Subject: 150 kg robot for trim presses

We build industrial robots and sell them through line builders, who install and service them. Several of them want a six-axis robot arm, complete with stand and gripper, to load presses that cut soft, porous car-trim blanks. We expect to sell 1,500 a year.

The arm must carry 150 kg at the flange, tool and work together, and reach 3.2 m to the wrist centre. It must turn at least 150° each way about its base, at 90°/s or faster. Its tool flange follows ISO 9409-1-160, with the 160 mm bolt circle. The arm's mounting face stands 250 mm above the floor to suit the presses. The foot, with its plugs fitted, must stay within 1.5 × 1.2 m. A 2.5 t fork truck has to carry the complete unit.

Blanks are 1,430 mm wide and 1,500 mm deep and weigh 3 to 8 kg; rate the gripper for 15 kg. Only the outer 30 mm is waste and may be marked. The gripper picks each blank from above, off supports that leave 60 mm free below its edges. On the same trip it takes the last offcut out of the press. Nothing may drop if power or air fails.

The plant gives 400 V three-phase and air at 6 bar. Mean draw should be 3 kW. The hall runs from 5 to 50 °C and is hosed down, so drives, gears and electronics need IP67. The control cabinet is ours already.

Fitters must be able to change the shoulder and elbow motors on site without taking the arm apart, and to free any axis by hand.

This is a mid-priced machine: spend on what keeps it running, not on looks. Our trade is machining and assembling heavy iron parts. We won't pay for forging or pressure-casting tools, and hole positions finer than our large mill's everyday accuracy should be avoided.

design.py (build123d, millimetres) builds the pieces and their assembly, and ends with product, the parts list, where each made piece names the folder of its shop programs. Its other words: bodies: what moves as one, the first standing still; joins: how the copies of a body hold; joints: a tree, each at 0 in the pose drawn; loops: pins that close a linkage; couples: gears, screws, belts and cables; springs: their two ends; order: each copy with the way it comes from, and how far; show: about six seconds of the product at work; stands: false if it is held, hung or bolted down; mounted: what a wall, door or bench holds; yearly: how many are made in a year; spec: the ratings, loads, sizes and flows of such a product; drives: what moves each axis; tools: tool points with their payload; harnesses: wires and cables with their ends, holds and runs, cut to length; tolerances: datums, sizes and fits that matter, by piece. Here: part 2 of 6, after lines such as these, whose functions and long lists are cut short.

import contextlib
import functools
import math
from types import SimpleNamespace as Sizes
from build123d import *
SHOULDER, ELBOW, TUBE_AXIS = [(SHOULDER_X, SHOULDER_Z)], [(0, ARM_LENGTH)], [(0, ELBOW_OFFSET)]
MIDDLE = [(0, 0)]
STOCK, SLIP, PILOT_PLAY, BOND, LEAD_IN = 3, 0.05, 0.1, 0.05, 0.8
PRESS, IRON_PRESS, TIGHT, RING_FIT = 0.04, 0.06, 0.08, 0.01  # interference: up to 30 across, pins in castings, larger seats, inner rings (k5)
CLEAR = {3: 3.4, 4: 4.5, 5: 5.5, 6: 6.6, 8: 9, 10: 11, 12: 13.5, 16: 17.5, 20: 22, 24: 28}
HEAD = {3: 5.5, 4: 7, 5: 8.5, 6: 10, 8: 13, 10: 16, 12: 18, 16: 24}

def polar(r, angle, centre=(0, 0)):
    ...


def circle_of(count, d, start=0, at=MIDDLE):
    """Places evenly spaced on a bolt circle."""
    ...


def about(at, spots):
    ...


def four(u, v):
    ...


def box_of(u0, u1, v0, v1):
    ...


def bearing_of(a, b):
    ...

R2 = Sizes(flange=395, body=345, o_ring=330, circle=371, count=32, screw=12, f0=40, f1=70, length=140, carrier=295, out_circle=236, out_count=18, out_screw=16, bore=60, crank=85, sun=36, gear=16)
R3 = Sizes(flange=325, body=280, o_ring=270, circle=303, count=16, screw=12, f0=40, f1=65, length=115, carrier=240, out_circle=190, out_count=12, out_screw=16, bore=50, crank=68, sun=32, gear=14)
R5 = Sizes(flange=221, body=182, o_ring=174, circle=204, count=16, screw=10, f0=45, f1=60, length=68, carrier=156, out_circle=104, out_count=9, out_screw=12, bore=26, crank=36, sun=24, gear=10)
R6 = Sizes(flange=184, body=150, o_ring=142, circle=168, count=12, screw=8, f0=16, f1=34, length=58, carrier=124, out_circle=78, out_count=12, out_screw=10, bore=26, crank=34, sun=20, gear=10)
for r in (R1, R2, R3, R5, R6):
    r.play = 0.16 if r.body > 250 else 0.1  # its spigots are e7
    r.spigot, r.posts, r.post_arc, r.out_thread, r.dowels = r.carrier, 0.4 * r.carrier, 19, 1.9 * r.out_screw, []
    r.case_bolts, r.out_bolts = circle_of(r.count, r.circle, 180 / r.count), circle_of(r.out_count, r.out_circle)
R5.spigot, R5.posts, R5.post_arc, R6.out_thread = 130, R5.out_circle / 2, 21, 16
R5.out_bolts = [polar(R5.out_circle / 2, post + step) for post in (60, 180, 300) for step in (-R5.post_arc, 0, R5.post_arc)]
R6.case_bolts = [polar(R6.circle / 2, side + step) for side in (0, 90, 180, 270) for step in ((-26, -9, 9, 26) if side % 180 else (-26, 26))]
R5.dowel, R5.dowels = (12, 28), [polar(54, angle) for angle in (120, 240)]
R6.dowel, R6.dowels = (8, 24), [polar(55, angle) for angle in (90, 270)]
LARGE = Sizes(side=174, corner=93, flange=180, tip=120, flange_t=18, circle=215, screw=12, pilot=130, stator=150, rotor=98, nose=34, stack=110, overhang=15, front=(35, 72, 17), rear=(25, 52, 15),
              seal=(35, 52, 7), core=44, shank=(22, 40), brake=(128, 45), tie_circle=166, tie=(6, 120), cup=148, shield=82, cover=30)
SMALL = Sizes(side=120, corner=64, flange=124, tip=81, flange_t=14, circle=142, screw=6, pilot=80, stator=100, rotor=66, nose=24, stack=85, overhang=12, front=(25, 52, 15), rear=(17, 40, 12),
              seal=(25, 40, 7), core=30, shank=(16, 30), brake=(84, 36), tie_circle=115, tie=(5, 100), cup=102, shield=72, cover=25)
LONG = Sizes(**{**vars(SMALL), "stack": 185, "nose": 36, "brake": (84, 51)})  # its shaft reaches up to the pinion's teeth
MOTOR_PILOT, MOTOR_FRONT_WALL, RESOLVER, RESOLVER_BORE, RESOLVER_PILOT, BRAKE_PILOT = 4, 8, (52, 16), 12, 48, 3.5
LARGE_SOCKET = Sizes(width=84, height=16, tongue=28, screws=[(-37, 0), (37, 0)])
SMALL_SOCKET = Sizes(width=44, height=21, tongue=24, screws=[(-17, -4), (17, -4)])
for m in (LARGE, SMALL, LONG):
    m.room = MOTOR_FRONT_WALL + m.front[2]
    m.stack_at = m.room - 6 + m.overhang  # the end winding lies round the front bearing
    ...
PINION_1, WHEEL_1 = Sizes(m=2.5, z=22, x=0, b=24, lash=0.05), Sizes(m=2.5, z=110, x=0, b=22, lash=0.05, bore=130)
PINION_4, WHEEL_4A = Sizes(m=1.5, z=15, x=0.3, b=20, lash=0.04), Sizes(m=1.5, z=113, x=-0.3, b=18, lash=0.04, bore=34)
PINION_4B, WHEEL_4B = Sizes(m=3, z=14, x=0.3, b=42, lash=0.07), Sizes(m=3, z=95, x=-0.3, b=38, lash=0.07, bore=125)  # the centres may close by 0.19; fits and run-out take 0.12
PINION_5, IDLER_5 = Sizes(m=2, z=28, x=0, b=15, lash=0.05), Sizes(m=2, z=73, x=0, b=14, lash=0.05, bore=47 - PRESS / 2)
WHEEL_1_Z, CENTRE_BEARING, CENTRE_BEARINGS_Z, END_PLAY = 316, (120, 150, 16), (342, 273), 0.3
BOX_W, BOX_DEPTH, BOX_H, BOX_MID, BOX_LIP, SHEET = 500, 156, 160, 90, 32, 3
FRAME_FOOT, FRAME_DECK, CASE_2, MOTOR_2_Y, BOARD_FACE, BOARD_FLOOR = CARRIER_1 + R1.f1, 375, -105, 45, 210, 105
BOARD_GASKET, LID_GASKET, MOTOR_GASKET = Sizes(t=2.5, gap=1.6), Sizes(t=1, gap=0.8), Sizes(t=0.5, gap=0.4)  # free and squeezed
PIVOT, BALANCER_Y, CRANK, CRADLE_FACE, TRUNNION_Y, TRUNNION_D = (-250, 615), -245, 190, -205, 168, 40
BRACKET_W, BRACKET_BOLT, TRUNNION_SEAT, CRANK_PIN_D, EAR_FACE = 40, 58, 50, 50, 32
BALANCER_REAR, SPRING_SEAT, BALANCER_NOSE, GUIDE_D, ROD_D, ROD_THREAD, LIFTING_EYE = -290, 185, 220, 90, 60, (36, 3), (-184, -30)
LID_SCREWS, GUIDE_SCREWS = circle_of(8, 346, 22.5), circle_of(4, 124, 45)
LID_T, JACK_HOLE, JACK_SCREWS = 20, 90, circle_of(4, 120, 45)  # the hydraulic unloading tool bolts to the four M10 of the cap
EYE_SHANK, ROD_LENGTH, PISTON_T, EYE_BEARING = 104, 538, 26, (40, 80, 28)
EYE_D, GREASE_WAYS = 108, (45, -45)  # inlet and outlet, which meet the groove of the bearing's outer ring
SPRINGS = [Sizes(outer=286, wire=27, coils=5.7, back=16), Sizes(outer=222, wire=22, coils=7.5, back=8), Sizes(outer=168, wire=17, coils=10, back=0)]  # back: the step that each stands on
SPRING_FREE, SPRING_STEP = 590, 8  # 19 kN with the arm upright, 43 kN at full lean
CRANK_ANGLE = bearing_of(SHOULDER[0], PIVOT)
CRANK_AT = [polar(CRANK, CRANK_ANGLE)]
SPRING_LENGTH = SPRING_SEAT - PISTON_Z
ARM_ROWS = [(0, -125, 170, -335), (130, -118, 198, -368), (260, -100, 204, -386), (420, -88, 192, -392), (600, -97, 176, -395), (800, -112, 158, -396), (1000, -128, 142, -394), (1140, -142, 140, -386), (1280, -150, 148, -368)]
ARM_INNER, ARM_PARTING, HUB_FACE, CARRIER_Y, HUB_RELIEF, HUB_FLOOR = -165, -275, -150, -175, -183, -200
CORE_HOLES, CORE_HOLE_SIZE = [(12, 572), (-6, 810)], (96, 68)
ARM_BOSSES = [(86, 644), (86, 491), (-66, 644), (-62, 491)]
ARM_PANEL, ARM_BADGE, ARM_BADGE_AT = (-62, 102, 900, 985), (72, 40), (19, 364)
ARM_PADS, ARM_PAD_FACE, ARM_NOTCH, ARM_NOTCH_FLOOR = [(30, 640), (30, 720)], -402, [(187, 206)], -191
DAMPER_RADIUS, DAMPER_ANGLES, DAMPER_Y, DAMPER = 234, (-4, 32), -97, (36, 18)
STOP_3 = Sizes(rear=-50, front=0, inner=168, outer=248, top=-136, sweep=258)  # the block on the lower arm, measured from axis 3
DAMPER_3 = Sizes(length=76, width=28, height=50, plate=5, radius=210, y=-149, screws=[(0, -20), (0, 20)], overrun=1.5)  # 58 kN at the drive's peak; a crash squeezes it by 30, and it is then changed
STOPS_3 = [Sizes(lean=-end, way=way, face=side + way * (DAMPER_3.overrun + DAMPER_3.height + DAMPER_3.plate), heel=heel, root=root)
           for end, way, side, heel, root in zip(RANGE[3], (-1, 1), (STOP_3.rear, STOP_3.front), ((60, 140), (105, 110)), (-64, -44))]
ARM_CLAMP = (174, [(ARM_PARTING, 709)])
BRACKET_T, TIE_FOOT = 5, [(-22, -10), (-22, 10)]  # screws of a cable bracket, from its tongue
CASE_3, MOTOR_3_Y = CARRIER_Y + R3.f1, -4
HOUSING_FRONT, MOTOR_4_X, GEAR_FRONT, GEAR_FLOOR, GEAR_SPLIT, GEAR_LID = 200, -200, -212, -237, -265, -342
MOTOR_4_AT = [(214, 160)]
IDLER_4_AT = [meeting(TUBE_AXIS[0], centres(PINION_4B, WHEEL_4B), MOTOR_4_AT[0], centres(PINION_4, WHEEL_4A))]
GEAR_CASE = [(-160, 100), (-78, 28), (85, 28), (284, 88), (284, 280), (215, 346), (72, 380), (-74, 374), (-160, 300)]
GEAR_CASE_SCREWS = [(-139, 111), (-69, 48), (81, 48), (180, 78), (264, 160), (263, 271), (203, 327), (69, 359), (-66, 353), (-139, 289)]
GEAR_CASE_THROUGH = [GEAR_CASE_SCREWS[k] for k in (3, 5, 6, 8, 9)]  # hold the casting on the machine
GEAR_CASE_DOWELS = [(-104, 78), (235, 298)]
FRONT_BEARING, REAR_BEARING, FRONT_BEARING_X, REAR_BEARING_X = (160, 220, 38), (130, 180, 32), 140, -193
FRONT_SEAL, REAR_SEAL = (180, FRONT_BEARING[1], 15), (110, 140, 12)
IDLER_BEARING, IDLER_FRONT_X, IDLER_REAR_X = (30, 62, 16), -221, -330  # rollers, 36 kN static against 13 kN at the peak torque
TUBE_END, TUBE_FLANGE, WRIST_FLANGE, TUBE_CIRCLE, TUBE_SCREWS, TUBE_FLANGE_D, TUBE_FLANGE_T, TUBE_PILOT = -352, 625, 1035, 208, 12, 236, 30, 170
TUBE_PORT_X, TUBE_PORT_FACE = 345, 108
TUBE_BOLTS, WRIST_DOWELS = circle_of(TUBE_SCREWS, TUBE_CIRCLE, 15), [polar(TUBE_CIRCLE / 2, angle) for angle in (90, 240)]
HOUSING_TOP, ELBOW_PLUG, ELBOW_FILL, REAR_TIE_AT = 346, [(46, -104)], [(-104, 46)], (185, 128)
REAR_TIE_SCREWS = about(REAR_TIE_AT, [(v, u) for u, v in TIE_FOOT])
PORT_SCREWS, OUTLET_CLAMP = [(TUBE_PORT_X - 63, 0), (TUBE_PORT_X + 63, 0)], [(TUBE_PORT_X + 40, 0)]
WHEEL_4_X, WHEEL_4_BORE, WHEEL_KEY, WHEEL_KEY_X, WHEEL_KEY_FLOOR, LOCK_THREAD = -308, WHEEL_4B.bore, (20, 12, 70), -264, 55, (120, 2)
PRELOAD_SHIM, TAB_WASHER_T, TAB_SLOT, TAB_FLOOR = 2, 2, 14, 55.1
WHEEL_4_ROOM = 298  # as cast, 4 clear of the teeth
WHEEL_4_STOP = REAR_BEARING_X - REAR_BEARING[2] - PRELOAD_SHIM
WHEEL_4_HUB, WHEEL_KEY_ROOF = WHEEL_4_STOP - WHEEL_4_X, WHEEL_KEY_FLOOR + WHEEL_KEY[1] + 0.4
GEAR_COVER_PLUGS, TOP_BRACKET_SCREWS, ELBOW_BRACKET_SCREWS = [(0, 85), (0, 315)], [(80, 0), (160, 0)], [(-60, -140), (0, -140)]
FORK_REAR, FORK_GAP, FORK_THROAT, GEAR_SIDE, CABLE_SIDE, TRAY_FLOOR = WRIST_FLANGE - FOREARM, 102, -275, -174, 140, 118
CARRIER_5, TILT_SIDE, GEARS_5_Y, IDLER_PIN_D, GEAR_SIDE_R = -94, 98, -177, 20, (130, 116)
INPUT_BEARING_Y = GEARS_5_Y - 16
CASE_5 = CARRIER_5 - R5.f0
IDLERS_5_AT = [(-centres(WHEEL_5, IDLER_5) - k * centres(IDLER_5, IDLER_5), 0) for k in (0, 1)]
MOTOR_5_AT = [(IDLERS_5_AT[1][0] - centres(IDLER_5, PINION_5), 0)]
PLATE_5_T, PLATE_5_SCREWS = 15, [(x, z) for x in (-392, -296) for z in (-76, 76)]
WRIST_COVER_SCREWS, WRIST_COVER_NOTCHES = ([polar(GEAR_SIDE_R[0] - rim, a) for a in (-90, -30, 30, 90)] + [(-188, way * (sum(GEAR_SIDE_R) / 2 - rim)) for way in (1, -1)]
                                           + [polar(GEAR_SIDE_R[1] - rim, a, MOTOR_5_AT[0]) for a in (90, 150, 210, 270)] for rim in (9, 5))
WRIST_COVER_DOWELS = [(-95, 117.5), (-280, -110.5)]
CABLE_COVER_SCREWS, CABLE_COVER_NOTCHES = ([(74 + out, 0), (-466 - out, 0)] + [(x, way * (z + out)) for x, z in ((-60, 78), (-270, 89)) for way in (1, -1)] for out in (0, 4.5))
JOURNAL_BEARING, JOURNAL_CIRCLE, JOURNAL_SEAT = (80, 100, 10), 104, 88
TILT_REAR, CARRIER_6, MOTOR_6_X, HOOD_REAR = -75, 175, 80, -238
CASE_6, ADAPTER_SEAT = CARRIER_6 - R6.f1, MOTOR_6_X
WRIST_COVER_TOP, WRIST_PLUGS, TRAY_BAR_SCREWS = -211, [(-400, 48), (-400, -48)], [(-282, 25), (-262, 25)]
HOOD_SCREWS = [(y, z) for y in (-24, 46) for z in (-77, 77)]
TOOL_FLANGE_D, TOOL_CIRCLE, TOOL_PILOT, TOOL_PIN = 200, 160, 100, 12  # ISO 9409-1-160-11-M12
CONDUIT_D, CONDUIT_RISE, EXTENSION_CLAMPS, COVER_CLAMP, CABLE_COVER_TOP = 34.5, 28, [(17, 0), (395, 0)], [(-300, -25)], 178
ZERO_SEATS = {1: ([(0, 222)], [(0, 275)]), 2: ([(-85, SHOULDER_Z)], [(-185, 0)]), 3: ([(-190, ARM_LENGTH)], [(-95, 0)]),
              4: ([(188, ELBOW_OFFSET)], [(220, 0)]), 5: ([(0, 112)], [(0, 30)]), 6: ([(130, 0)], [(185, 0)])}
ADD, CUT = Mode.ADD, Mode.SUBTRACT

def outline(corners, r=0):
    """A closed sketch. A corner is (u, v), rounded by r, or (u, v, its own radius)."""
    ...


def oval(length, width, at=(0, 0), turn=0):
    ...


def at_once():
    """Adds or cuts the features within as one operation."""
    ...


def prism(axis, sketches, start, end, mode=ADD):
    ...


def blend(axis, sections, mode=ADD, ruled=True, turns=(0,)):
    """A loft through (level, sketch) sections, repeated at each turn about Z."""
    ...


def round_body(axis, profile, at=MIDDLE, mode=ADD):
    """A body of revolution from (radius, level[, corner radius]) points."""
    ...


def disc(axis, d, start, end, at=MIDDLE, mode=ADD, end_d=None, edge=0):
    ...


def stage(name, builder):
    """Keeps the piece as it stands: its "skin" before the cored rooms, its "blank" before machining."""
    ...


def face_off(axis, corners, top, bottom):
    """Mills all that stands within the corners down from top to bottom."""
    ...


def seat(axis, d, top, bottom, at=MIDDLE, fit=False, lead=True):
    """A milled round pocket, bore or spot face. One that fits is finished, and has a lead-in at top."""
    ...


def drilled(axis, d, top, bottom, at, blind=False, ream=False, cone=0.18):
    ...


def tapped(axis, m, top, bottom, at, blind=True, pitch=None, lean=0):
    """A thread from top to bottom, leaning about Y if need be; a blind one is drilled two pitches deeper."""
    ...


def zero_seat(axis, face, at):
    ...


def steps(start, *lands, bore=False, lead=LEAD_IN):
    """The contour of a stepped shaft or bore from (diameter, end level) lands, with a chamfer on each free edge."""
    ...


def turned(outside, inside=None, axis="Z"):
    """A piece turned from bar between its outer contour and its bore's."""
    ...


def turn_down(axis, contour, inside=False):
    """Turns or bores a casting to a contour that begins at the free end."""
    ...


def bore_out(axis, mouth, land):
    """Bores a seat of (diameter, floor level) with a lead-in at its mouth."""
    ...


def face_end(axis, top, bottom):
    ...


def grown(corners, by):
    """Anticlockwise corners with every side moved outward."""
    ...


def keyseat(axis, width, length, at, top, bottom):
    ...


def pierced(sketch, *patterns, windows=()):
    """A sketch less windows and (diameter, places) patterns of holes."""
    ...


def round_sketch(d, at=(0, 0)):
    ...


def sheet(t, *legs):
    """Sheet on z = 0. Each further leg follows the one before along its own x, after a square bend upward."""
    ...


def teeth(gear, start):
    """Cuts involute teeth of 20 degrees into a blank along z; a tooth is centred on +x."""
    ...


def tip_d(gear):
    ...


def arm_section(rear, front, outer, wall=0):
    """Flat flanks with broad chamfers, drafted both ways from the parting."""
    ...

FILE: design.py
def make_lower_arm():
    first, last = DAMPER_ANGLES
    with BuildPart() as arm:
        blend("Z", [(z, arm_section(*row)) for z, *row in ARM_ROWS], ruled=False)
        with at_once():
            round_body("Y", [(0, HUB_FACE), (188, HUB_FACE, 4), (191, ARM_PARTING), (187, -322, 20), (176, -342, 4), (0, -342)])
            round_body("Y", [(0, HUB_FACE), (157, HUB_FACE, 5), (161, ARM_PARTING), (158, -352, 25), (146, -378, 5), (0, -378)], ELBOW)
            prism("Y", outline([polar(r, 90 - a) for r, a in ((210, first), (218, (first + last) / 2), (210, last), (280, last), (292, (first + last) / 2), (280, first))], 5), -174, -76)
            disc("Y", 40, -182, ARM_INNER + 10 + STOCK, ARM_BOSSES, end_d=30)
            blend("Y", [(y, outline(about(ELBOW[0], box_of(STOP_3.rear, STOP_3.front, -STOP_3.outer - draft, draft - STOP_3.inner)), 4)) for y, draft in ((-176, 1), (STOP_3.top, 0))])  # stop of axis 3
            blend("Y", [(y, outline(grown(box_of(*ARM_PANEL), by), 8)) for y, by in ((ARM_INNER - 2, 2), (ARM_INNER + 1.5, 0))])
            blend("Y", [(y, oval(ARM_BADGE[0] + by, ARM_BADGE[1] + by, ARM_BADGE_AT)) for y, by in ((ARM_INNER - 2, 4), (ARM_INNER + 2, 0))])
            disc("Y", 56, -388, ARM_PAD_FACE - STOCK, ARM_PADS, end_d=50)
            disc("X", 46, 162, ARM_CLAMP[0], ARM_CLAMP[1], end_d=36)
        round_body("Y", [(0, -168), (48, -168, 8), (51, ARM_PARTING), (49, -313, 6), (0, -313)], CRANK_AT)
        stage("skin", arm)
        blend("Z", [(z, arm_section(*row, wall=9)) for z, *row in ARM_ROWS[2:-2]], CUT, ruled=False)
        with at_once():
            for (z0, *row0), (z1, *row1), end in ((ARM_ROWS[2], ARM_ROWS[1], 60), (ARM_ROWS[-3], ARM_ROWS[-2], 1230)):
                way = math.copysign(20, end - z0)
                blend("Z", [(z0 - way, outline(box_of(row0[0] + 17, row0[1] - 17, row0[2] + 13, ARM_INNER - 13), 36)), (z1, outline(box_of(row1[0] + 16, row1[1] - 16, row1[2] + 13, HUB_FLOOR - 6), 38)),
                            (end, outline(box_of(-90, 100, row1[2] + 36, HUB_FLOOR - 10), 30))], CUT)
        prism("Y", outline(box_of(-70, 160, 176, 270), 20), -230, ARM_INNER - 15, CUT)
        prism("Y", outline([polar(r, 90 - a) for r, a in ((226, first + 6), (226, last - 6), (272, last - 4), (272, first + 4))], 10), -200, -90, CUT)
        with at_once():
            round_body("Y", [(0, HUB_FLOOR - STOCK), (160, HUB_FLOOR - STOCK, 10), (160, -430), (0, -430)], mode=CUT)
            round_body("Y", [(0, HUB_FLOOR - STOCK), (146, HUB_FLOOR - STOCK, 14), (146, -340, 14), (135, -362), (134, -430), (0, -430)], ELBOW, CUT)
            for r, at in ((R2.body / 2 + 5, MIDDLE), (R3.body / 2 + 5, ELBOW)):
                round_body("Y", [(0, -120), (r, -120), (r, CARRIER_Y + 8, 2), (r - 76, CARRIER_Y + 8), (r - 80, HUB_RELIEF, 5), (0, HUB_RELIEF)], at, CUT)
            prism("Y", [oval(CORE_HOLE_SIZE[0] - 14, CORE_HOLE_SIZE[1] - 14, spot, 90) for spot in CORE_HOLES], -185, -140, CUT)
        prism("Y", outline([polar(across, CRANK_ANGLE + 90, polar(out, CRANK_ANGLE)) for out, across in box_of(116, 270, -185, 185)], 10), BALANCER_Y - 34, BALANCER_Y + 34, CUT)  # way of the balancer's eye
        with at_once():  # the ears of the crank pin reach into the hub
            disc("Y", 94, HUB_FLOOR, BALANCER_Y + 34, CRANK_AT)
            disc("Y", 48, HUB_FLOOR, BALANCER_Y + EAR_FACE - STOCK, CRANK_AT)
            disc("Y", 94, BALANCER_Y - 34, -308, CRANK_AT)
        stage("blank", arm)
        with at_once():
            for size, at in ((R2, MIDDLE), (R3, ELBOW)):
                seat("Y", size.body + 4, CARRIER_Y + 8, CARRIER_Y + 6, at)
                seat("Y", size.carrier, CARRIER_Y + 6, CARRIER_Y, at, fit=True)
                drilled("Y", CLEAR[16], CARRIER_Y, HUB_FLOOR - STOCK, about(at[0], size.out_bolts))
                seat("Y", 28, HUB_FLOOR - STOCK, HUB_FLOOR, about(at[0], size.out_bolts))
                tapped("Y", 8, HUB_FLOOR - STOCK, HUB_FLOOR + 10, about(at[0], TIE_FOOT))
            seat("Y", 36, ARM_INNER + 10 + STOCK, ARM_INNER + 10, ARM_BOSSES)
            tapped("Y", 10, ARM_INNER + 10, ARM_INNER - 1, ARM_BOSSES)
            seat("Y", 58, ARM_PAD_FACE - STOCK, ARM_PAD_FACE, ARM_PADS)
            tapped("Y", 8, ARM_PAD_FACE, ARM_PAD_FACE + 18, ARM_PADS, blind=False)
            seat("Y", 30, ARM_INNER, ARM_NOTCH_FLOOR, ARM_NOTCH)
            tapped("Y", 8, ARM_NOTCH_FLOOR, ARM_NOTCH_FLOOR - 10, ARM_NOTCH)
            seat("Y", 84, -344, -303, CRANK_AT)
            seat("Y", CRANK_PIN_D, -303, BALANCER_Y - 33, CRANK_AT, fit=True)
            seat("Y", 49, BALANCER_Y + EAR_FACE - STOCK, BALANCER_Y + EAR_FACE, CRANK_AT)
            seat("Y", EYE_BEARING[0], BALANCER_Y + EAR_FACE, -187, CRANK_AT, fit=True, lead=False)
            tapped("X", 8, ARM_CLAMP[0], ARM_CLAMP[0] - 20, ARM_CLAMP[1], blind=False)
            for lean, way in ((first, 1), (last, -1)):
                tapped("X", 8, -way, 16 * way, [(DAMPER_Y, DAMPER_RADIUS)], lean=lean)
            zero_seat("X", 189, ZERO_SEATS[2][1])
            zero_seat("X", -159, ZERO_SEATS[3][0])
    return arm.part


def make_core_plug():
    (length, width), lip = CORE_HOLE_SIZE, 14
    with BuildPart() as plug:
        blend("Z", [(0, oval(length, width)), (3, oval(length - 4, width - 4))])
        blend("Z", [(0, oval(length - lip, width - lip)), (-9.1, oval(length - lip, width - lip)), (-9.5, oval(length - lip + 1.2, width - lip + 1.2)), (-13, oval(length - lip - 3, width - lip - 3))])
        blend("Z", [(3, oval(length - lip - 7, width - lip - 7)), (-10, oval(length - lip - 9, width - lip - 9))], CUT)
    return plug.part


# ================================================================ upper arm
def elbow_lug(stop):
    """A buttress of axis 3, whose damper meets the block on the lower arm squarely, just past the end of the range."""
    corners = ((0, 140), (0, STOP_3.outer + 5), (32, STOP_3.outer - 2), stop.heel)
    return outline([polar(stop.face + stop.way * back, -stop.lean, polar(out, -stop.lean - 90)) for back, out in corners], 5)


def make_arm_housing():
    with BuildPart() as housing:
        round_body("X", [(0, -225), (130, -225), (133, 112, 30), (138, 132, 10), (138, HOUSING_FRONT + STOCK, 6), (0, HOUSING_FRONT + STOCK)], TUBE_AXIS)
        round_body("Y", [(0, CASE_3 - STOCK), (166, CASE_3 - STOCK), (168, -62, 25), (134, MOTOR_3_Y + STOCK, 10), (0, MOTOR_3_Y + STOCK)])
        web = [(-225, 60), (-110, -100), (110, -100), (190, 90), (190, 190), (-225, 190)]
        blend("Y", [(-76, outline(grown(web, -9), 20)), (-68, outline(web, 28)), (-48, outline(web, 28)), (-40, outline(grown(web, -9), 20))])
        blend("X", [(GEAR_SPLIT - STOCK, outline(GEAR_CASE, 40)), (-224, outline(grown(GEAR_CASE, -1), 39)), (GEAR_FRONT, outline(grown(GEAR_CASE, -7), 33))])
        blend("X", [(x, outline(about(MOTOR_4_AT[0], four(half, half)), 8)) for x, half in ((GEAR_FRONT - 6, 62.5), (MOTOR_4_X + STOCK, 62))])
        prism("Y", outline([polar(STOP_3.sweep, angle) for angle in range(130, 181, 10)] + [(-160, 0)]), STOP_3.top + 4, -170, CUT)  # lets the stop block pass
        with at_once():
            blend("Z", [(300, outline(box_of(20, 190, -56, 56), 16)), (HOUSING_TOP, outline(box_of(24, 186, -50, 50), 14))])
            for stop in STOPS_3:
                prism("Y", elbow_lug(stop), DAMPER_3.y - DAMPER_3.width / 2, stop.root)
            prism("Y", outline(box_of(-80, 20, -160, -110), 10), -70, MOTOR_3_Y + STOCK)
        disc("Y", 346, CASE_3 - STOCK, -170, mode=CUT)
        stage("skin", housing)
        prism("Y", outline(four(128, 96), 14), MOTOR_3_Y + STOCK, 170, CUT)  # room for motor 3
        round_body("X", [(0, -300), (82, -300), (82, -180), (116, -172, 8), (116, -150, 8), (73, -112), (73, 112), (100, 128), (100, 240), (0, 240)], TUBE_AXIS, CUT)
        prism("X", outline([polar(122, a, TUBE_AXIS[0]) for a in range(-45, 181, 25)] + [(0, 190)], 14), -160, 108, CUT)
        with at_once():
            round_body("Y", [(0, -180), (R3.body / 2 - STOCK, -180), (R3.body / 2 - STOCK, -58), (124, -56), (123, -38, 4), (0, -38)], mode=CUT)  # gear room of axis 3
            for d, at in ((WHEEL_4_ROOM, TUBE_AXIS), (182, IDLER_4_AT), (60, MOTOR_4_AT)):  # gear room of axis 4
                disc("X", d + 3, -300, GEAR_FLOOR, at, CUT, end_d=d - 2)
        stage("blank", housing)
        with at_once():
            seat("Y", 338, CASE_3 - STOCK, CASE_3)
            seat("Y", R3.body, CASE_3, -58, fit=True)
            tapped("Y", 12, CASE_3, CASE_3 + 24, R3.case_bolts)
            face_off("Y", box_of(-94, 94, -185, 94), MOTOR_3_Y + STOCK, MOTOR_3_Y)
            seat("Y", LARGE.pilot, MOTOR_3_Y, MOTOR_3_Y - 5, fit=True)
            seat("Y", 70, MOTOR_3_Y - 5, -40)
            tapped("Y", 12, MOTOR_3_Y, MOTOR_3_Y - 22, circle_of(4, LARGE.circle, 45))
            tapped("Y", 16, MOTOR_3_Y, -40, ELBOW_PLUG, blind=False, pitch=1.5)
            tapped("Y", 16, MOTOR_3_Y + STOCK, -40, ELBOW_FILL, blind=False, pitch=1.5)
            tapped("Y", 8, MOTOR_3_Y, MOTOR_3_Y - 15, ELBOW_BRACKET_SCREWS)
        with at_once():
            seat("X", 280, HOUSING_FRONT + STOCK, HOUSING_FRONT, TUBE_AXIS)
            seat("X", FRONT_BEARING[1] - PRESS, HOUSING_FRONT, FRONT_BEARING_X, TUBE_AXIS, fit=True)
            face_off("X", box_of(-200, 320, 0, 420), GEAR_SPLIT - STOCK, GEAR_SPLIT)
            seat("X", REAR_BEARING[1] - PRESS, GEAR_FLOOR, REAR_BEARING_X, TUBE_AXIS, fit=True)
            seat("X", IDLER_BEARING[1], GEAR_FLOOR, IDLER_FRONT_X, IDLER_4_AT, fit=True)
            seat("X", 52, IDLER_FRONT_X, IDLER_FRONT_X + 1, IDLER_4_AT)
            seat("X", 44, GEAR_FLOOR, MOTOR_4_X + STOCK, MOTOR_4_AT)
            tapped("X", 8, GEAR_SPLIT, GEAR_SPLIT + 20, [spot for spot in GEAR_CASE_SCREWS if spot not in GEAR_CASE_THROUGH])
            tapped("X", 8, GEAR_SPLIT - STOCK, GEAR_FRONT, GEAR_CASE_THROUGH, blind=False)
            drilled("X", 8, GEAR_SPLIT, GEAR_SPLIT + 13, GEAR_CASE_DOWELS, blind=True, ream=True)
            face_off("X", about(MOTOR_4_AT[0], box_of(-65, 90, -90, 65)), MOTOR_4_X + STOCK, MOTOR_4_X)
            seat("X", LONG.pilot, MOTOR_4_X, MOTOR_4_X - 5, MOTOR_4_AT, fit=True)
            tapped("X", LONG.screw, MOTOR_4_X, MOTOR_4_X - 14, circle_of(4, LONG.circle, 45, MOTOR_4_AT))
            tapped("Z", 8, HOUSING_TOP, HOUSING_TOP - 15, TOP_BRACKET_SCREWS)
            for stop in STOPS_3:
                tapped("X", 6, stop.face - stop.way, stop.face + 14 * stop.way, about((DAMPER_3.y, -DAMPER_3.radius), DAMPER_3.screws), lean=stop.lean)
            zero_seat("X", -167, ZERO_SEATS[3][1])
            zero_seat("Y", 138, ZERO_SEATS[4][0])
    return housing.part


def make_gear_cover():
    with BuildPart() as cover:
        blend("X", [(GEAR_SPLIT + 2, outline(GEAR_CASE, 40)), (-322, outline(grown(GEAR_CASE, -2.5), 38)), (-336, outline(grown(GEAR_CASE, -6), 36)), (GEAR_LID, outline(grown(GEAR_CASE, -14), 30))])
        disc("X", 176, GEAR_LID + 2, -350, TUBE_AXIS, end_d=168, edge=3)
        blend("X", [(GEAR_SPLIT + 2, outline(grown(GEAR_CASE, -13), 27)), (-322, outline(grown(GEAR_CASE, -16), 24)), (-334, outline(grown(GEAR_CASE, -19), 22))], CUT)
        disc("X", WHEEL_4_ROOM + 3, GEAR_SPLIT + 2, WHEEL_4_X - 12, TUBE_AXIS, CUT, end_d=WHEEL_4_ROOM - 1, edge=5)
        with at_once():  # bosses
            for spot in GEAR_CASE_SCREWS + GEAR_CASE_DOWELS:
                blend("X", [(x, outline(circle_of(8, d, 22.5, [spot]), 3)) for x, d in ((-335, 28), (GEAR_SPLIT + 2, 22))])
            disc("X", 38, -335, -321, [(REAR_TIE_AT[0], REAR_TIE_SCREWS[0][1])], end_d=36)
            round_body("X", [(24, -335), (41, -335), (40, IDLER_REAR_X + IDLER_BEARING[2]), (28, IDLER_REAR_X + IDLER_BEARING[2]), (27, -328), (24.5, -328)], IDLER_4_AT)
        disc("X", 116, -330, -346, TUBE_AXIS, CUT, end_d=114)  # its floor holds the casting on the machine, and is then cut away
        stage("blank", cover)
        with at_once():
            face_off("X", box_of(-200, 320, 0, 420), GEAR_SPLIT + 2, GEAR_SPLIT)
            seat("X", IDLER_BEARING[1], IDLER_REAR_X + IDLER_BEARING[2], IDLER_REAR_X - 0.3, IDLER_4_AT, fit=True)
            seat("X", REAR_SEAL[1], -334, -346, TUBE_AXIS, fit=True)
            seat("X", 116, -350, -345, TUBE_AXIS)
            drilled("X", CLEAR[8], GEAR_SPLIT, GEAR_LID, GEAR_CASE_SCREWS)
            drilled("X", 8, GEAR_SPLIT, GEAR_LID, GEAR_CASE_DOWELS, ream=True)
            seat("X", 17, GEAR_LID, GEAR_SPLIT - 55, GEAR_CASE_SCREWS)
            tapped("X", 8, GEAR_LID, GEAR_LID + 14, REAR_TIE_SCREWS)
            tapped("X", 16, GEAR_LID, -333, GEAR_COVER_PLUGS, blind=False, pitch=1.5)
    return cover.part


def make_tube_shaft():
    neck = TUBE_FLANGE - TUBE_FLANGE_T
    with BuildPart() as tube:
        round_body("X", [(0, TUBE_END - STOCK), (61, TUBE_END - STOCK), (66, -304), (70, -190), (70, 132), (84, 134), (84, 175), (94, 176), (94, 204), (104, 205), (104, 235, 12), (100, 260, 60), (102, 390, 200), (89, 480, 200),
                         (87, neck - 22, 12), (92, neck), (TUBE_FLANGE_D / 2, neck), (TUBE_FLANGE_D / 2, TUBE_FLANGE + STOCK), (0, TUBE_FLANGE + STOCK)])
        for way in (1, -1):
            blend("Y", [(way * 70, oval(190, 112, (TUBE_PORT_X, 0))), (way * (TUBE_PORT_FACE + STOCK), oval(156, 86, (TUBE_PORT_X, 0)))])
        stage("skin", tube)
        round_body("X", [(0, -420), (43, -420), (43, -240), (54, -190), (54, 130), (70, 190), (89, 250, 30), (91, 385, 100), (78, 475, 100), (76, 690), (0, 690)], mode=CUT)
        prism("Y", oval(100, 56, (TUBE_PORT_X, 0)), -140, 140, CUT)
        stage("blank", tube)
        face_end("X", TUBE_FLANGE + STOCK, TUBE_FLANGE)
        bore_out("X", TUBE_FLANGE, (TUBE_PILOT, TUBE_FLANGE - 6))
        face_end("X", TUBE_END - STOCK, TUBE_END)
        turn_down("X", steps(TUBE_END, (REAR_SEAL[0], -330), (LOCK_THREAD[0], -300), (WHEEL_4_BORE + TIGHT, WHEEL_4_STOP), (REAR_BEARING[0] - SLIP, -186), (134, 136), (FRONT_BEARING[0] + PRESS, FRONT_BEARING_X + FRONT_BEARING[2]), (FRONT_SEAL[0], 206))[:-2] + [(FRONT_SEAL[0] / 2, 206)])
        with at_once():
            drilled("X", CLEAR[12], TUBE_FLANGE, neck, TUBE_BOLTS)
            for way in (1, -1):
                face_off("Y", box_of(TUBE_PORT_X - 100, TUBE_PORT_X + 100, -65, 65), way * (TUBE_PORT_FACE + STOCK), way * TUBE_PORT_FACE)
                tapped("Y", 6, way * TUBE_PORT_FACE, way * (TUBE_PORT_FACE - 11), PORT_SCREWS)
            keyseat("Y", WHEEL_KEY[0], WHEEL_KEY[2], (WHEEL_KEY_X, 0), (WHEEL_4_BORE + TIGHT) / 2, WHEEL_KEY_FLOOR)
            keyseat("Y", TAB_SLOT, 36, (WHEEL_4_X - 11, 0), LOCK_THREAD[0] / 2, TAB_FLOOR)
            zero_seat("Y", 104, ZERO_SEATS[4][1])
    return tube.part


def make_arm_extension():
    length, r = WRIST_FLANGE - TUBE_FLANGE, TUBE_FLANGE_D / 2
    with BuildPart() as extension:
        round_body("X", [(0, -5 - STOCK), (r, -5 - STOCK), (r, 36, 8), (92, 52, 25), (87, 120, 200), (86, length - 60, 30), (92, length - TUBE_FLANGE_T), (r, length - TUBE_FLANGE_T), (r, length + STOCK), (0, length + STOCK)])
        stage("skin", extension)
        disc("X", 154, -70, length + 70, mode=CUT)
        stage("blank", extension)
        face_end("X", -5 - STOCK, -5)
        turn_down("X", steps(-5, (TUBE_PILOT - PILOT_PLAY, 0))[:2] + [((TUBE_PILOT - PILOT_PLAY) / 2, 0)])
        face_end("X", length + STOCK, length)
        with at_once():
            drilled("X", TOOL_PIN, length, length - TUBE_FLANGE_T, WRIST_DOWELS, ream=True)
            tapped("X", 12, 0, 24, TUBE_BOLTS)
            drilled("X", CLEAR[12], length, length - TUBE_FLANGE_T, TUBE_BOLTS)
            tapped("Y", 8, r, r - 16, EXTENSION_CLAMPS)
    return extension.part


# ================================================================ wrist
def gear_side(grow=0):
    """Round the reducer in front, and round the motor behind."""
    (front, rear), motor = (r + grow for r in GEAR_SIDE_R), MOTOR_5_AT[0]
    tangent = math.degrees(math.acos((front - rear) / motor[0]))
    with BuildSketch(mode=Mode.PRIVATE) as sketch:
        with BuildLine():
            nose = ThreePointArc(polar(front, -tangent), (front, 0), polar(front, tangent))
            tail = ThreePointArc(*[polar(rear, angle, motor) for angle in (tangent, 180, -tangent)])
            Line(nose @ 1, tail @ 0)
            Line(tail @ 1, nose @ 0)
        make_face()
    return sketch.sketch


def cable_side(grow=0):
    corners = [(84, -80), (84, 80), (-350, 103), (-476, 68), (-476, -68), (-350, -103)]
    return outline([(*c, r + grow) for c, r in zip(grown(corners, grow), (78, 78, 200, 66, 66, 200))])

def make_wrist_fork():
    with BuildPart() as fork:
        rows = [(FORK_REAR - STOCK, -118, 118, 118, 116), (-525, -121, 119, 118, 112), (-490, -138, 126, 116, 92), (-450, -154, 131, 112, 66), (-400, -158, 132, 110, 48), (-340, -158, 132, 108, 42), (-215, -158, 132, 100, 42)]
        blend("X", [(x, outline(box_of(y0, y1, -half, half), r)) for x, y0, y1, half, r in rows], ruled=False)
        prism("Z", outline(box_of(FORK_THROAT, 0, -FORK_GAP - 1, FORK_GAP + 1), 45), -150, 150, CUT)
        with at_once():
            blend("Y", [(GEAR_SIDE - STOCK, gear_side()), (-FORK_GAP - 5, gear_side(-1)), (-FORK_GAP, gear_side(-4.5))])
            blend("Y", [(CABLE_SIDE + STOCK, cable_side()), (FORK_GAP + 7, cable_side(-1)), (FORK_GAP, cable_side(-7))])
        stage("skin", fork)
        with at_once():
            prism("Y", outline(box_of(-462, FORK_THROAT - 12, -95, 95), 40), -108, 110, CUT)  # room of motor 5
            disc("X", 156, FORK_REAR - 60, -500, mode=CUT)
            hollow = [(-520, -102, 102, 101, 97), (-490, -120, 109, 103, 80), (-450, -122, 109, 99, 56), (-300, -122, 109, 92, 32)]
            blend("X", [(x, outline(box_of(y0, y1, -half, half), r)) for x, y0, y1, half, r in hollow], CUT)
            prism("Y", outline(about(MOTOR_5_AT[0], [(66, -66), (66, 66), (-53, 66), (-66, 53), (-66, 32), (-84, 26), (-84, -26), (-66, -32), (-66, -53), (-53, -66)]), 5), -200, -100, CUT)
            blend("Y", [(-206, gear_side(-16)), (CASE_5 - STOCK, gear_side(-17.5))], CUT)
            prism("Y", outline(box_of(-254, -152, -98, 98), 20), -150, -112, CUT)
            disc("Y", R5.body - 2 * STOCK, -150, -80, mode=CUT)
            blend("Y", [(170, cable_side(-18)), (TRAY_FLOOR + STOCK, cable_side(-20))], CUT)
            prism("Y", outline(box_of(-448, -296, -58, 58), 40), 130, 100, CUT)
            prism("Y", outline(box_of(-457, -420, -28, 28), 8), 130, 100, CUT)  # for the plugs of motor 5
        stage("blank", fork)
        with at_once():
            face_off("Y", box_of(-540, 160, -160, 160), GEAR_SIDE - STOCK, GEAR_SIDE)
            seat("Y", R5.flange + 3, CASE_5 - STOCK, CASE_5)
            seat("Y", 190, CASE_5 - STOCK, CASE_5, MOTOR_5_AT)
            face_off("Y", box_of(MOTOR_5_AT[0][0], -50, -94, 94), CASE_5 - STOCK, CASE_5)
            seat("Y", R5.body, CASE_5, -FORK_GAP + 1, fit=True)
            tapped("Y", R5.screw, CASE_5, CASE_5 + 22, R5.case_bolts)
            tapped("Y", 6, CASE_5, CASE_5 + 12, PLATE_5_SCREWS)
            drilled("Y", IDLER_PIN_D, CASE_5, CASE_5 + 23, IDLERS_5_AT, blind=True, ream=True, cone=0.3)
            tapped("Y", 6, GEAR_SIDE, GEAR_SIDE + 15, WRIST_COVER_SCREWS)
            drilled("Y", 6, -FORK_GAP, GEAR_SIDE + 15, WRIST_COVER_SCREWS[:6])  # hold the casting on the machine
            drilled("Y", 8, GEAR_SIDE, GEAR_SIDE + 13, WRIST_COVER_DOWELS, blind=True, ream=True)
        with at_once():
            face_off("Y", box_of(-540, 160, -160, 160), CABLE_SIDE + STOCK, CABLE_SIDE)
            seat("Y", 122, TRAY_FLOOR + STOCK, TRAY_FLOOR)
            seat("Y", JOURNAL_SEAT, FORK_GAP, TRAY_FLOOR + STOCK + 1, fit=True)
            tapped("Y", 6, TRAY_FLOOR + STOCK, FORK_GAP, circle_of(4, JOURNAL_CIRCLE, 45), blind=False)
            tapped("Y", 6, CABLE_SIDE, CABLE_SIDE - 15, CABLE_COVER_SCREWS)
            tapped("Y", 6, TRAY_FLOOR + STOCK, TRAY_FLOOR - 8, TRAY_BAR_SCREWS)
            face_off("X", four(150, 150), FORK_REAR - STOCK, FORK_REAR)
            drilled("X", TOOL_PIN, FORK_REAR, FORK_REAR + 16, WRIST_DOWELS, blind=True, ream=True)
            tapped("X", 12, FORK_REAR, FORK_REAR + 24, TUBE_BOLTS)
            zero_seat("Z", 84, ZERO_SEATS[5][0])
    return fork.part


def make_wrist_gear_cover():
    roof = WRIST_COVER_TOP + 8
    with BuildPart() as cover:
        blend("Y", [(GEAR_SIDE + 2, gear_side()), (GEAR_SIDE - 18, gear_side(-0.8)), (GEAR_SIDE - 25, gear_side(-4)), (WRIST_COVER_TOP, gear_side(-20))])
        blend("Y", [(GEAR_SIDE + 2, gear_side(-18)), (GEAR_SIDE - 21, gear_side(-19.5)), (roof, gear_side(-29))], CUT)
        disc("Y", 50, roof - 1, INPUT_BEARING_Y, MIDDLE + IDLERS_5_AT, end_d=46)
        stage("blank", cover)
        with at_once():
            face_off("Y", box_of(-540, 160, -160, 160), GEAR_SIDE + 2, GEAR_SIDE)
            seat("Y", 35, INPUT_BEARING_Y, roof - END_PLAY, fit=True)
            seat("Y", 29, roof - END_PLAY, roof - 2)
            seat("Y", IDLER_PIN_D + 2 * SLIP, INPUT_BEARING_Y, roof - 1, IDLERS_5_AT, fit=True)
            drilled("Y", CLEAR[6], GEAR_SIDE, GEAR_SIDE - 19, WRIST_COVER_SCREWS)
            drilled("Y", 8, GEAR_SIDE, WRIST_COVER_TOP + 3, WRIST_COVER_DOWELS, ream=True)
            seat("Y", 20, WRIST_COVER_TOP, GEAR_SIDE - 18, WRIST_COVER_NOTCHES)
            tapped("Y", 16, WRIST_COVER_TOP, roof + 1, WRIST_PLUGS, blind=False, pitch=1.5)
    return cover.part


def make_wrist_cable_cover():
    with BuildPart() as cover:
        blend("Y", [(CABLE_SIDE - 2, cable_side()), (154, cable_side(-1)), (166, cable_side(-8)), (174, cable_side(-19)), (CABLE_COVER_TOP, cable_side(-38))])
        blend("Y", [(CABLE_SIDE - 2, cable_side(-17)), (164, cable_side(-18.5)), (170, cable_side(-25)), (CABLE_COVER_TOP - 4, cable_side(-40))], CUT)
        disc("Y", 26, CABLE_COVER_TOP - 3, CABLE_COVER_TOP - 14, COVER_CLAMP, end_d=22)
        stage("blank", cover)
        with at_once():
            face_off("Y", box_of(-540, 160, -160, 160), CABLE_SIDE - 2, CABLE_SIDE)
            drilled("Y", CLEAR[6], CABLE_SIDE, CABLE_SIDE + 19, CABLE_COVER_SCREWS)
            seat("Y", 20, CABLE_COVER_TOP, CABLE_SIDE + 18, CABLE_COVER_NOTCHES)
            tapped("Y", 8, CABLE_COVER_TOP, CABLE_COVER_TOP - 15, COVER_CLAMP, blind=False)
    return cover.part


def make_tilt_housing():
    with BuildPart() as tilt:
        rows = [(TILT_REAR - STOCK, -76, 94, 86, 44), (-20, -88, 94, 84, 52), (22, -92, 94, 89, 66), (58, -96, 96, 96, 88), (ADAPTER_SEAT + 4 + STOCK, -97, 97, 97, 95)]
        blend("X", [(x, outline(box_of(y0, y1, -half, half), r)) for x, y0, y1, half, r in rows], ruled=False)
        disc("Y", 146, -60, -TILT_SIDE - STOCK, end_d=142)
        disc("Y", 128, 60, TILT_SIDE + STOCK, end_d=124)
        stage("skin", tilt)
        with at_once():
            prism("X", outline(four(66, 66), 46), -130, 160, CUT)  # room of motor 6
            prism("X", outline(four(65, 65), 20), 52, 160, CUT)
            prism("X", outline(box_of(50, 82, -25, 25), 3), 20, 160, CUT)  # lets the motor's socket pass
            prism("X", outline(box_of(40, 85, -40, 40), 8), -130, 40, CUT)  # cable way
        disc("Y", 90, 30, 140, mode=CUT)
        disc("Y", 70, -140, CARRIER_5 + 8, mode=CUT, edge=4)
        stage("blank", tilt)
        with at_once():
            face_end("X", TILT_REAR - STOCK, TILT_REAR)
            tapped("X", 5, TILT_REAR, TILT_REAR + 12, HOOD_SCREWS)
            face_end("X", ADAPTER_SEAT + 4 + STOCK, ADAPTER_SEAT + 4)
            bore_out("X", ADAPTER_SEAT + 4, (R6.flange, ADAPTER_SEAT))
            tapped("X", 8, ADAPTER_SEAT, ADAPTER_SEAT - 19, R6.case_bolts)
            face_end("Y", -TILT_SIDE - STOCK, -TILT_SIDE)
            bore_out("Y", -TILT_SIDE, (R5.spigot, CARRIER_5))
            tapped("Y", R5.out_screw, CARRIER_5, CARRIER_5 + 20, R5.out_bolts)
            drilled("Y", R5.dowel[0], CARRIER_5, CARRIER_5 + R5.dowel[1] / 2 + 2, R5.dowels, blind=True, ream=True)
            face_end("Y", TILT_SIDE + STOCK, TILT_SIDE)
            bore_out("Y", TILT_SIDE, (JOURNAL_BEARING[1] - PRESS, TILT_SIDE - JOURNAL_BEARING[2]))
            zero_seat("Z", 87, ZERO_SEATS[5][1])
    return tilt.part


def make_motor_hood():
    def section(shrink):
        return outline(box_of(-71 + shrink, 92 - shrink, -70 + shrink, 70 - shrink), 46 - shrink)
    with BuildPart() as hood:
        blend("X", [(TILT_REAR, section(0)), (HOOD_REAR + 16, section(5)), (HOOD_REAR + 5, section(10)), (HOOD_REAR, section(20))])
        blend("X", [(TILT_REAR, outline(box_of(-75, 94, -86, 86), 44)), (TILT_REAR - 6, outline(box_of(-74.5, 93.5, -85.5, 85.5), 44))])
        blend("X", [(TILT_REAR, section(4)), (HOOD_REAR + 17, section(9)), (HOOD_REAR + 8, section(13)), (HOOD_REAR + 4, section(21))], CUT)
        stage("blank", hood)
        drilled("X", CLEAR[5], TILT_REAR, TILT_REAR - 6, HOOD_SCREWS)
    return hood.part


# ================================================================ balancer, along z from its pivot
def make_balancer_housing():
    with BuildPart() as housing:
        round_body("Z", [(0, BALANCER_REAR - STOCK), (186, BALANCER_REAR - STOCK), (186, -260, 5), (164, -259, 3), (163, 197, 28), (80, 206, 8), (76, BALANCER_NOSE + STOCK), (0, BALANCER_NOSE + STOCK)])
        for way in (1, -1):
            disc("Y", 92, way * 140, way * (TRUNNION_Y + STOCK), end_d=80)
        prism("Y", outline(about(LIFTING_EYE, [(26, -36), (26, 36), (-20, 24), (-20, -24)]), 12), -10, 10)
        stage("skin", housing)
        seats = [(size.outer / 2 + 1.5, SPRING_SEAT - size.back - rise) for size in SPRINGS for rise in (SPRING_STEP, 0)]  # each step centres a spring
        round_body("Z", [(0, -350), (154, -350), (154, -70), (149, -55), (149, 55), (154, 70), (154, 145), *seats, (GUIDE_D / 2 - STOCK, SPRING_SEAT), (GUIDE_D / 2 - STOCK, 280), (0, 280)], mode=CUT)
        stage("blank", housing)
        with at_once():
            face_off("Z", four(220, 220), BALANCER_REAR - STOCK, BALANCER_REAR)
            tapped("Z", 12, BALANCER_REAR - STOCK, -258, LID_SCREWS, blind=False)
            face_off("Z", four(120, 120), BALANCER_NOSE + STOCK, BALANCER_NOSE)
            seat("Z", GUIDE_D, BALANCER_NOSE, SPRING_SEAT - 1, fit=True)
            tapped("Z", 8, BALANCER_NOSE + STOCK, SPRING_SEAT, GUIDE_SCREWS, blind=False)
            drilled("Y", 16, 10, -10, [LIFTING_EYE])
            for way in (1, -1):
                seat("Y", 90, way * (TRUNNION_Y + STOCK), way * TRUNNION_Y)
                seat("Y", TRUNNION_D + 4, way * TRUNNION_Y, way * (TRUNNION_Y - 16), fit=True)
    return housing.part


def make_rod_eye():
    """The bearing lies along y; the shank points to -z."""
    with BuildPart() as eye:
        round_body("Y", [(0, -21), (EYE_D / 2 - 1, -21, 4), (EYE_D / 2, 0), (EYE_D / 2 - 1, 21, 4), (0, 21)])
        round_body("Z", [(0, -EYE_SHANK - STOCK), (29, -EYE_SHANK - STOCK), (29, -62, 10), (17, -44), (0, -44)])
        stage("skin", eye)
        disc("Y", 66, -40, 40, mode=CUT)
        stage("blank", eye)
        seat("Y", EYE_BEARING[1] - PRESS, 21, -EYE_BEARING[2] / 2, fit=True)
        seat("Y", 72, -EYE_BEARING[2] / 2, -22)
        face_off("Z", four(60, 60), -EYE_SHANK - STOCK, -EYE_SHANK)
        tapped("Z", ROD_THREAD[0], -EYE_SHANK, -EYE_SHANK + 47, MIDDLE, pitch=ROD_THREAD[1])
        for lean in GREASE_WAYS:
            tapped("Z", 6, EYE_D / 2, EYE_BEARING[1] / 2 - 1, MIDDLE, blind=False, lean=lean)
    return eye.part


def make_balancer_lid():
    """With the crank pin out, the piston rests on it with 18 kN, and the rod's end stays 4 short of the cap."""
    with BuildPart() as lid:
        sheet(LID_T, pierced(outline(circle_of(8, 392, 22.5), 60), (JACK_HOLE, MIDDLE)))
        drilled("Z", CLEAR[12], LID_T, 0, LID_SCREWS)
        tapped("Z", 10, LID_T, 0, JACK_SCREWS, blind=False)
    return lid.part


def make_balancer_cap():
    with BuildPart() as cap:
        sheet(SHEET, pierced(round_sketch(144), (CLEAR[10], JACK_SCREWS)))
    return cap.part


def make_guide_sleeve():
    with BuildPart() as guide:
        turned(steps(-130, (84, -36), (GUIDE_D - PILOT_PLAY, 0), (146, 14)), steps(-130, (ROD_D + 5, 14), bore=True))
        drilled("Z", CLEAR[8], 14, 0, GUIDE_SCREWS)
    return guide.part


def make_piston_rod():
    """The eye seats at z = 0."""
    with BuildPart() as rod:
        turned(steps(-ROD_LENGTH - PISTON_T - 32, (ROD_THREAD[0], -ROD_LENGTH), (ROD_D - SLIP, 0), (ROD_THREAD[0] - 5, 6), (ROD_THREAD[0], 42), lead=2))
    return rod.part


def make_piston():
    """The inner spring seats at z = 0; each spring has a spigot."""
    rear, nut = -SPRINGS[0].back - PISTON_T + SPRING_STEP, SPRING_STEP - PISTON_T
    spigots = [(size.outer - 2 * size.wire - 2, SPRING_STEP - size.back) for size in SPRINGS]
    with BuildPart() as piston:
        turned(steps(rear, (SPRINGS[0].outer + 2, -SPRINGS[0].back), *spigots), steps(rear, (150, nut), (ROD_THREAD[0] + 0.5, SPRING_STEP), bore=True))
    return piston.part


def make_spring(size):
    with BuildPart() as spring:
        round_body("Z", box_of(size.outer / 2 - size.wire, size.outer / 2, 0, SPRING_LENGTH))
    return spring.part


def make_outer_spring():
    return make_spring(SPRINGS[0])


def make_middle_spring():
    return make_spring(SPRINGS[1])  # left-handed, between its right-handed neighbours


def make_inner_spring():
    return make_spring(SPRINGS[2])


def make_side_shaft():
    """Pressed through its bracket; the thin end carries the housing."""
    with BuildPart() as shaft:
        turned(steps(-15, (TRUNNION_D - SLIP, 0.3), (TRUNNION_SEAT + IRON_PRESS, BRACKET_W + 0.5), lead=0.5))
    return shaft.part


def make_pivot_bracket():
    """The foot lies toward +x."""
    foot = CRADLE_FACE - PIVOT[0]
    shape = [(foot + STOCK, -78, 3), (foot + STOCK, 78, 3), (foot - 26, 78, 3), (foot - 26, 40, 3), (-40, 40, 38), (-40, -40, 38), (foot - 26, -40, 3), (foot - 26, -78, 3)]
    with BuildPart() as bracket:
        blend("Z", [(z, outline([(*c, s[2]) for c, s in zip(grown(shape, by), shape)])) for z, by in ((-BRACKET_W / 2 - 2, -0.6), (0, 0), (BRACKET_W / 2 + 2, -0.6))])
        stage("blank", bracket)
        for way in (-1, 1):
            face_off("Z", four(100, 100), way * (BRACKET_W / 2 + 2), way * BRACKET_W / 2)
        seat("Z", TRUNNION_SEAT, BRACKET_W / 2, -BRACKET_W / 2 - 0.5, fit=True)
        face_off("X", four(100, 50), foot + STOCK, foot)
        drilled("X", CLEAR[16], foot, foot - 27, [(-BRACKET_BOLT, 0), (BRACKET_BOLT, 0)])
        seat("X", 28, foot - 27, foot - 24, [(-BRACKET_BOLT, 0), (BRACKET_BOLT, 0)])
    return bracket.part


def make_crank_pin():
    """z = 0 is the middle of the eye; the thick end lies outward."""
    with BuildPart() as pin:
        turned(steps(-57, (EYE_BEARING[0] + RING_FIT, EYE_BEARING[2] / 2), (CRANK_PIN_D + IRON_PRESS, 58)))
        tapped("Z", 12, 58, 38, MIDDLE)  # for the puller
    return pin.part


def make_crank_spacer():
    with BuildPart() as spacer:
        turned(steps(-EAR_FACE, (49, -EYE_BEARING[2] / 2), lead=0.5), steps(-EAR_FACE, (EYE_BEARING[0] + 0.3, -EYE_BEARING[2] / 2), bore=True, lead=0.5))
    return spacer.part


# ================================================================ servo motors, along z from the flange
def motor_section(m, grow=0, panel=0):
    """A square with broad corner flats; panel is the step of its raised sides."""
    half, flat = m.side / 2 + grow, (m.corner + grow) * math.sqrt(2)
    edge = flat - half
    side = [(half - panel, -edge - panel), (half - panel, -edge + 2 * panel), (half, -edge + 3 * panel)] if panel else [(half, -edge)]
    side += [(u, -v) for u, v in reversed(side)]
    return outline([polar(math.hypot(*c), bearing_of((0, 0), c) + turn) for turn in (0, 90, 180, 270) for c in side], 0 if panel else 6)


def motor_housing(m):
    half = m.flange / 2
    clip = m.tip * math.sqrt(2) - half - 2
    flange = [polar(math.hypot(half, clip), turn + way * math.degrees(math.atan2(clip, half))) for turn in (0, 90, 180, 270) for way in (-1, 1)]
    with BuildPart() as housing:
        blend("Z", [(-MOTOR_PILOT - 2, outline(flange, 5)), (m.flange_t, outline(grown(flange, -0.7), 5))])
        blend("Z", [(m.flange_t, motor_section(m, 1, 2)), (m.housing + 2, motor_section(m, 1 - (m.housing - m.flange_t) / 55, 2))])
        stage("skin", housing)
        round_body("Z", [(0, -40), (m.seal[1] / 2 - 3, -40), (m.seal[1] / 2 - 3, m.room), (m.front[1] / 2 + 6, m.room, 2), (m.front[1] / 2 + 8, 10, 4), (m.stator / 2 - 3, 10, 4),
                         (m.stator / 2 - 2, m.housing + 40), (0, m.housing + 40)], mode=CUT)
        stage("blank", housing)
        with at_once():
            face_end("Z", m.housing + 2, m.housing)
            bore_out("Z", m.housing, (m.stator, m.stack_at))
            turn_down("Z", steps(-MOTOR_PILOT - 3, (m.seal[1], MOTOR_FRONT_WALL), (m.front[1], m.room), bore=True)[:1:-1] + [(m.seal[1] / 2, -MOTOR_PILOT - 3)], inside=True)
            face_end("Z", -MOTOR_PILOT - 2, -MOTOR_PILOT)
            turn_down("Z", steps(-MOTOR_PILOT, (m.pilot - SLIP, 0))[:2] + [((m.pilot - SLIP) / 2, 0)])
            drilled("Z", CLEAR[m.screw], 0, m.flange_t, circle_of(4, m.circle, 45))
            tapped("Z", m.tie[0], m.housing, m.housing - 18, circle_of(4, m.tie_circle, 45))
    return housing.part


def brake_screws(m):
    return circle_of(3, m.brake[0] - 12, 60)


def motor_shield(m, socket):
    with BuildPart() as shield:
        blend("Z", [(m.housing - 7, motor_section(m, -1.2)), (m.cover_at + 2, motor_section(m, 0.8))])
        disc("Z", m.cup + 2, m.cover_at + 2, m.brake_at + BRAKE_PILOT, mode=CUT, end_d=m.cup - 4, edge=3)
        disc("Z", m.rear[1] - 8, m.brake_at + BRAKE_PILOT, m.housing - 7, mode=CUT, end_d=m.rear[1] - 10)
        stage("blank", shield)
        with at_once():
            face_off("Z", four(110, 110), m.cover_at + 2, m.cover_at)
            seat("Z", m.brake[0], m.brake_at + BRAKE_PILOT, m.brake_at, fit=True)
            tapped("Z", 5, m.brake_at, m.brake_at - 14, brake_screws(m))
            seat("Z", 12, m.brake_at + BRAKE_PILOT + 3, m.brake_at, m.earth_at)  # left bare for the earth lug
            tapped("Z", 4, m.brake_at, m.brake_at - 11, m.earth_at)
            face_end("Z", m.housing - 7, m.housing - 5)
            turn_down("Z", steps(m.housing - 5, (m.stator - PILOT_PLAY, m.housing))[:2] + [((m.stator - PILOT_PLAY) / 2, m.housing)])
            bore_out("Z", m.housing - 5, (m.rear[1], m.housing + m.rear[2] - 4))
            drilled("Z", 11, m.housing - 5, m.brake_at + BRAKE_PILOT + 1, [(m.cup / 2 - 10, 0)])
            middle = m.housing + m.shield / 2
            drilled("Z", CLEAR[m.tie[0]], m.housing, middle, circle_of(4, m.tie_circle, 45))
            drilled("Z", CLEAR[m.tie[0]], m.cover_at, middle, circle_of(4, m.tie_circle, 45))
            face_off("X", box_of(-60, 60, m.socket_at - 22, m.cover_at + 22), m.side / 2 + 1, m.side / 2 - 1)
            drilled("X", 22, m.side / 2 - 1, m.cup / 2 - 4, [(0, m.socket_at)])
            tapped("X", 4, m.side / 2 - 1, m.side / 2 - 7.5, about((0, m.socket_at), socket.screws))
    return shield.part


def motor_cover(m):
    with BuildPart() as cover:
        blend("Z", [(m.cover_at - 1.5, motor_section(m, 0.8)), (m.length - 3, motor_section(m, -0.2)), (m.length, motor_section(m, -2.5))])
        disc("Z", m.cup + 2, m.cover_at - 1.5, m.length - 4, mode=CUT, end_d=m.cup - 1, edge=4)
        stage("blank", cover)
        with at_once():
            face_off("Z", four(110, 110), m.cover_at - 1.5, m.cover_at)
            drilled("Z", CLEAR[m.tie[0]], m.length - 7, m.cover_at, circle_of(4, m.tie_circle, 45))
            seat("Z", 22 if m is LARGE else 16, m.length, m.length - 2, circle_of(4, m.tie_circle + 6, 45))
            seat("Z", HEAD[m.tie[0]] + 1, m.length - 2, m.length - 7, circle_of(4, m.tie_circle, 45))
    return cover.part


def motor_gasket(m):
    with BuildPart() as gasket:
        sheet(MOTOR_GASKET.t, pierced(motor_section(m, 0.5), (m.cup + 2, MIDDLE), (CLEAR[m.tie[0]], circle_of(4, m.tie_circle, 45))))
    return gasket.part


def motor_shaft(m):
    """The pinion's shank ends before the front bearing."""
    brake_end = m.brake_at + m.brake[1]
    with BuildPart() as shaft:
        turned(steps(-m.nose, (m.front[0] + RING_FIT, m.room), (m.core + 4, m.stack_at), (m.core - BOND, m.stack_at + m.stack + 2), (m.rear[0] + 6, m.housing - 5), (m.rear[0] + RING_FIT, m.brake_at + 2),
                     (m.rear[0] - 3, brake_end + 2), (RESOLVER_BORE, brake_end + RESOLVER[1]), lead=0.3))
        drilled("Z", m.shank[0], -m.nose, m.shank[1] - m.nose + 3, MIDDLE, blind=True, ream=True)
    return shaft.part


def make_large_motor_housing():
    return motor_housing(LARGE)


def make_long_motor_housing():
    return motor_housing(LONG)


def make_small_motor_housing():
    return motor_housing(SMALL)


def make_large_end_shield():
    return motor_shield(LARGE, LARGE_SOCKET)


def make_small_end_shield():
    return motor_shield(SMALL, SMALL_SOCKET)


def make_large_motor_cover():
    return motor_cover(LARGE)


def make_small_motor_cover():
    return motor_cover(SMALL)


def make_large_motor_gasket():
    return motor_gasket(LARGE)


def make_small_motor_gasket():
    return motor_gasket(SMALL)


def make_large_motor_shaft():
    return motor_shaft(LARGE)


def make_long_motor_shaft():
    return motor_shaft(LONG)


def make_small_motor_shaft():
    return motor_shaft(SMALL)


def pinion(m, gear, reach, neck):
    """A pinion whose shank is pressed into the motor's shaft; its teeth end at reach before the flange."""
    with BuildPart() as part:
        turned(steps(-reach, (tip_d(gear), gear.b - reach), (neck, -m.nose), (m.shank[0] + PRESS, m.shank[1] - m.nose), lead=0.5))
        teeth(gear, -reach)
    return part.part


def make_axis_1_pinion():
    return pinion(LARGE, PINION_1, FRAME_DECK - WHEEL_1_Z + 1, 32)


def make_axis_4_pinion():
    return pinion(LONG, PINION_4, MOTOR_4_X - GEAR_SPLIT - 4, 19)


def make_axis_5_pinion():
    return pinion(SMALL, PINION_5, CASE_5 - GEARS_5_Y + 14.5, 22)


def wheel(gear, *hub):
    with BuildPart() as part:
        turned(steps(0, (tip_d(gear), gear.b), *hub, lead=0), steps(0, (gear.bore, hub[-1][1] if hub else gear.b), bore=True))
        teeth(gear, 0)
    return part.part


def make_axis_1_wheel():
    return wheel(WHEEL_1)


def make_axis_4_first_wheel():
    return wheel(WHEEL_4A, (44, WHEEL_4A.b + 4))


def make_axis_4_wheel():
    with BuildPart() as part:
        add(wheel(WHEEL_4B, (146, WHEEL_4_HUB)))
        prism("Z", outline(box_of(0, WHEEL_KEY_ROOF, -WHEEL_KEY[0] / 2, WHEEL_KEY[0] / 2)), 0, WHEEL_4_HUB, CUT)
    return part.part


def make_axis_4_pinion_shaft():
    """z = 0 is the rear end."""
    with BuildPart() as shaft:
        turned(steps(0, (IDLER_BEARING[0] + RING_FIT, IDLER_BEARING[2]), (36, 20), (tip_d(PINION_4B), 20 + PINION_4B.b), (36, 70), (WHEEL_4A.bore + TIGHT, 93),
                     (IDLER_BEARING[0] + RING_FIT, IDLER_FRONT_X - IDLER_REAR_X), lead=0.3))
        teeth(PINION_4B, 20)
    return shaft.part
